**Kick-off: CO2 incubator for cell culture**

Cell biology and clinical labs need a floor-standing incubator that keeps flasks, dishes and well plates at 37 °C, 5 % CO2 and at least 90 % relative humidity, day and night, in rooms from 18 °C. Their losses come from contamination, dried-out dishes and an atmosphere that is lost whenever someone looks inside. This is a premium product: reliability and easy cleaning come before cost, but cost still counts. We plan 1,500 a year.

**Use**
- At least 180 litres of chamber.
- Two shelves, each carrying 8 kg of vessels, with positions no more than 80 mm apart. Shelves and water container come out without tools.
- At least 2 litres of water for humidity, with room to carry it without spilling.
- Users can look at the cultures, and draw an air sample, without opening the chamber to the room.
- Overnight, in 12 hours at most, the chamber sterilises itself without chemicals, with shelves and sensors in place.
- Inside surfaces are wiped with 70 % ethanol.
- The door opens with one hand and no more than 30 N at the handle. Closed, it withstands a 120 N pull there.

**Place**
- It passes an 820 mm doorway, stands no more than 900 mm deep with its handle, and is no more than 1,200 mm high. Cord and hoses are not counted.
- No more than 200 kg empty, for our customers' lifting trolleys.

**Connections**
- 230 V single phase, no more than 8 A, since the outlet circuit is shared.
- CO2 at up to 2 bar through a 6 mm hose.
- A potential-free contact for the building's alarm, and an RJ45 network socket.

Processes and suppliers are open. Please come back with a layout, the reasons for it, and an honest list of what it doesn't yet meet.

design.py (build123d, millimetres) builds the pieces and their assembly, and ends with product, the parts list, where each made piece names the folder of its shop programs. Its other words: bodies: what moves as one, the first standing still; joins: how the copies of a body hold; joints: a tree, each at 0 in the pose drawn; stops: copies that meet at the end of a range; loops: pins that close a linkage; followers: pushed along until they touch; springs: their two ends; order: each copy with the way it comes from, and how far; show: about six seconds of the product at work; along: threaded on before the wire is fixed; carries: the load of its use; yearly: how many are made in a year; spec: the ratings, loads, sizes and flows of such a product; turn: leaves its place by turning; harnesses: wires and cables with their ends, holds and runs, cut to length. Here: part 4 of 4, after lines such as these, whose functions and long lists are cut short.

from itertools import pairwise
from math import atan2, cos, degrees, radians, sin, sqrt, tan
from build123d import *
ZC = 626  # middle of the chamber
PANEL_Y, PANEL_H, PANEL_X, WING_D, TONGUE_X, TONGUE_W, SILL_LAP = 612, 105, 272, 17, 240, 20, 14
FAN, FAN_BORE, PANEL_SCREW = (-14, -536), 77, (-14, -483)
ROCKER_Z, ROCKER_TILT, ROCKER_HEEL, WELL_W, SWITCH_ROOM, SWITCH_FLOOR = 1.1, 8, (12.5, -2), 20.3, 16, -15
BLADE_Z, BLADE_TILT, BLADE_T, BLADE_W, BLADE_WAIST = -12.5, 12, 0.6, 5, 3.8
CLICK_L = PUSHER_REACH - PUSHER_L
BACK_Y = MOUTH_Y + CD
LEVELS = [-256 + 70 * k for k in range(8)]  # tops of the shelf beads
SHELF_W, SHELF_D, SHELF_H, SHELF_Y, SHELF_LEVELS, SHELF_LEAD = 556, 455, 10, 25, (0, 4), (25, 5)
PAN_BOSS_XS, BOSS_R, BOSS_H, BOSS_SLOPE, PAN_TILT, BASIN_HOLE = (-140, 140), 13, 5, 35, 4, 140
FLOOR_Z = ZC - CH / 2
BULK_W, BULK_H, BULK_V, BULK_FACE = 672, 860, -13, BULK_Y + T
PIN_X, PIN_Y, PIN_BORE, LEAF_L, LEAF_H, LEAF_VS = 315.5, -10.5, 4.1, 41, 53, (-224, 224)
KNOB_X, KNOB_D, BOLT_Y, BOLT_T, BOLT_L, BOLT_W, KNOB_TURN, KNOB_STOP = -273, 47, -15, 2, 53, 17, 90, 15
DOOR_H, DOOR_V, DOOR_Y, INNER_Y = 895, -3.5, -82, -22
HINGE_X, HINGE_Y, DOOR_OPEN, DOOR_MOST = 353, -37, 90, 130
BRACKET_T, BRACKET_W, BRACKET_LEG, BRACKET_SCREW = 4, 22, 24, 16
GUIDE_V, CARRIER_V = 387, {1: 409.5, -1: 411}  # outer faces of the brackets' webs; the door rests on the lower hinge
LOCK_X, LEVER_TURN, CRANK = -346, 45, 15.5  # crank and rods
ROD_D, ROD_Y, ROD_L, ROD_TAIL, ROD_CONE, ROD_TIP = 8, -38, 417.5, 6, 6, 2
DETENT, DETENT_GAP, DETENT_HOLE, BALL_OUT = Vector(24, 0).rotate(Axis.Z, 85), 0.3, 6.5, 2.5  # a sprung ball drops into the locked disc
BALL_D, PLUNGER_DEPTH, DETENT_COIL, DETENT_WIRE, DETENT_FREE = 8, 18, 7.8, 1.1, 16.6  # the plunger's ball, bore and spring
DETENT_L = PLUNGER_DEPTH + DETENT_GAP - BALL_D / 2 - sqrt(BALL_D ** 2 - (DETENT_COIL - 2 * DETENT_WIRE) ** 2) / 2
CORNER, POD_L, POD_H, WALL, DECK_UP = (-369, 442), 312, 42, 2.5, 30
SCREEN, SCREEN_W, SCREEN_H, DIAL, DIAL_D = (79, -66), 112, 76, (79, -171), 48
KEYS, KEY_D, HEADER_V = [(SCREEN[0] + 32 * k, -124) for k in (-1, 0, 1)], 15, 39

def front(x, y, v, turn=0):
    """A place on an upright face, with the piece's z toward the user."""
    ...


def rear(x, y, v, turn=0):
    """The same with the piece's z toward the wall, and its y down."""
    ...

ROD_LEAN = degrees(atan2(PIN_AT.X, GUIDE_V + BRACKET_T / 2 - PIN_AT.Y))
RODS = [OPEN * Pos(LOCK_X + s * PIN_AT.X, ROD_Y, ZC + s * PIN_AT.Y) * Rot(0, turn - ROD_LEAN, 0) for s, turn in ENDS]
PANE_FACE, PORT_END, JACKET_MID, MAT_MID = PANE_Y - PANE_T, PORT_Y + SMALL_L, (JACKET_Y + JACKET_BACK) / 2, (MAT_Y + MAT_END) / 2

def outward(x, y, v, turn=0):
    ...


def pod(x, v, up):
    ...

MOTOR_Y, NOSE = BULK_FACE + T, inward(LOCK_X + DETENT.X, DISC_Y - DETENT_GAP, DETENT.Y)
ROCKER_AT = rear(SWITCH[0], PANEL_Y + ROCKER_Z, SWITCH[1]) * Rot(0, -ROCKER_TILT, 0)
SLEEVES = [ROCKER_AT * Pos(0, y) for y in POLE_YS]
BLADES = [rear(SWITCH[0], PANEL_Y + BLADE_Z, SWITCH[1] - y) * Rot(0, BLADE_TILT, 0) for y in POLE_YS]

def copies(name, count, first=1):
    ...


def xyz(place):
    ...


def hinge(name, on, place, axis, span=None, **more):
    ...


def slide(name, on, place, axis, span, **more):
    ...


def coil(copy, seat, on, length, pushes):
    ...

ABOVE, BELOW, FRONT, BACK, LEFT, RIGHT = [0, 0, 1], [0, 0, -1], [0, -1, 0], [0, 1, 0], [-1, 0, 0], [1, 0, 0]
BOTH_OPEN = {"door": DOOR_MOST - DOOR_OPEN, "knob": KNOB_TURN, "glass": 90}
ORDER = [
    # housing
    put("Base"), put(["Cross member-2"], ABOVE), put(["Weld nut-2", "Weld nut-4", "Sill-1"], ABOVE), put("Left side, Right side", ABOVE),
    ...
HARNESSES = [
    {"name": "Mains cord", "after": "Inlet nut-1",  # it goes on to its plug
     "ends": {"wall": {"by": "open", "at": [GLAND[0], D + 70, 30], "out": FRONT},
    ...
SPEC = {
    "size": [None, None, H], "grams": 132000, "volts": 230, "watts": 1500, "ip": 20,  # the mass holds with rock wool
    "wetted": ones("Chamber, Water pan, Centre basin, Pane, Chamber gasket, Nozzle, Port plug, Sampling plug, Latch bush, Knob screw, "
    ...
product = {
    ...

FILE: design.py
    "joints": [
        hinge("door", "cabinet", Pos(HINGE_X, HINGE_Y, ZC), ABOVE, [-DOOR_OPEN, DOOR_MOST - DOOR_OPEN]),
        hinge("lever", "door", outward(LOCK_X, DOOR_Y, 0), RIGHT, [0, LEVER_TURN], after={"door": -DOOR_OPEN}, holds_by=["Plunger ball-1", "Lock disc-1"]),
        slide("detent", "door", NOSE, LEFT, [0, BALL_OUT - DETENT_GAP]),
        *[hinge(f"rod {k}", "lever", RODS[k - 1], RIGHT) for k in (1, 2)],
        hinge("glass", "cabinet", Pos(PIN_X, PIN_Y, ZC), ABOVE, [0, 90], after={"door": DOOR_MOST - DOOR_OPEN, "knob": KNOB_TURN}),
        hinge("knob", "glass", front(KNOB_X, PANE_FACE, 0), BACK, [0, KNOB_TURN], holds_by=["Knob spring washer-1", "Latch bush-1"]),
        # the shelves slide about 450 and are then carried clear of the doors
        *[slide(f"shelf {k}", "cabinet", front(0, SHELF_Y, LEVELS[level]), FRONT, [0, 1300], loose=True, after=BOTH_OPEN)
          for k, level in enumerate(SHELF_LEVELS, 1)],
        {**slide("pan", "cabinet", Pos(0, BACK_Y, FLOOR_Z), FRONT, {"slide": [0, 1300], "turn": [0, PAN_TILT]}, about=LEFT, loose=True,
                 after={**BOTH_OPEN, "pan.turn": PAN_TILT}), "type": "turn-slide"},  # it is lifted off its bosses by the front rim
        hinge("jacket fan", "cabinet", rear(0, BULK_FACE, 0), BACK),
        hinge("cooling fan", "cabinet", rear(FAN[0], PANEL_Y - 15, FAN[1]), BACK),
        hinge("dial", "door", pod(*DIAL, POD_H), LEFT),
        *[slide(f"key {k}", "door", pod(*place, DECK_UP + 3), LEFT, [0, 0.3]) for k, place in enumerate(KEYS, 1)],
        hinge("rocker", "cabinet", ROCKER_AT, BELOW, [0, 2 * ROCKER_TILT], holds_by=["Rocker plunger-1", "Contact blade-1"]),
        *[slide(f"pusher {k}", "rocker", place, [sin(radians(ROCKER_TILT)), -cos(radians(ROCKER_TILT)), 0], [-1, 0.3]) for k, place in enumerate(SLEEVES, 1)],
        *[hinge(f"blade {k}", "cabinet", place, ABOVE, [0, 2 * BLADE_TILT]) for k, place in enumerate(BLADES, 1)],
    ],
    "loops": [{"type": "slot", "between": [f"rod {k}", "door"], "at": xyz(outward(LOCK_X, ROD_Y, s * (GUIDE_V + BRACKET_T / 2))), "axis": RIGHT,
               "along": [0, -sin(radians(ROD_LEAN)), cos(radians(ROD_LEAN))]} for k, s in ((1, 1), (2, -1))],
    "followers": [{"joint": "detent", "between": ["Plunger ball-1", "Lock disc-1"], "toward": 1},
                  *[{"joint": f"pusher {k}", "between": [f"Rocker plunger-{k}", f"Contact blade-{k}"], "toward": 1} for k in (1, 2)],
                  *[{"joint": f"blade {k}", "between": [f"Contact blade-{k}", f"Rocker plunger-{k}"], "toward": 1} for k in (1, 2)]],
    "springs": [coil("Plunger spring-1", NOSE * Pos(0, 0, -PLUNGER_DEPTH), "door", DETENT_L, "detent"),
                *[coil(f"Rocker spring-{k}", place, "rocker", -CLICK_L, f"pusher {k}") for k, place in enumerate(SLEEVES, 1)]],
    "stops": [
        *[{"joint": "lever", "at": at, "between": ["Lock disc-1", "Lock bridge-1"]} for at in (0, LEVER_TURN)],
        *[{"joint": "knob", "at": at, "between": ["Latch bolt-1", "Stop pin-1"]} for at in (0, KNOB_TURN)],
        *[{"joint": "rocker", "at": at, "between": ["Rocker-1", "Mains switch-1"]} for at in (0, 2 * ROCKER_TILT)],
        {"joint": "door", "at": -DOOR_OPEN, "between": ["Door buffer-1", "Lock eye-1"]},
        {"joint": "door", "at": DOOR_MOST - DOOR_OPEN, "between": ["Door pad-1", "Right side-1"]},
        {"joint": "glass", "at": 0, "between": ["Pane-1", "Chamber gasket-1"]},
    ],
    "carries": [{"on": [shelf], "newtons": 100} for shelf in copies("Shelf", 2)],
    "order": ORDER,
    "harnesses": HARNESSES,
    "spec": SPEC,
    "show": [
        {"move": {"door": DOOR_MOST - DOOR_OPEN, "knob": KNOB_TURN}, "seconds": 0.7}, {"move": {"glass": 90}, "seconds": 0.8},
        {"move": {"shelf 2": 220}, "seconds": 0.6}, {"move": {"shelf 2": 0}, "seconds": 0.6}, {"move": {"glass": 0}, "seconds": 0.8},
        {"move": {"knob": 0}, "seconds": 0.4}, {"move": {"door": -DOOR_OPEN}, "seconds": 1.1},
        {"move": {"lever": LEVER_TURN, "rocker": 2 * ROCKER_TILT}, "seconds": 0.5},
        {"move": {"dial": 180, "jacket fan": -1440, "cooling fan": 1440}, "light": True, "seconds": 1, "steady": True},
    ],
}
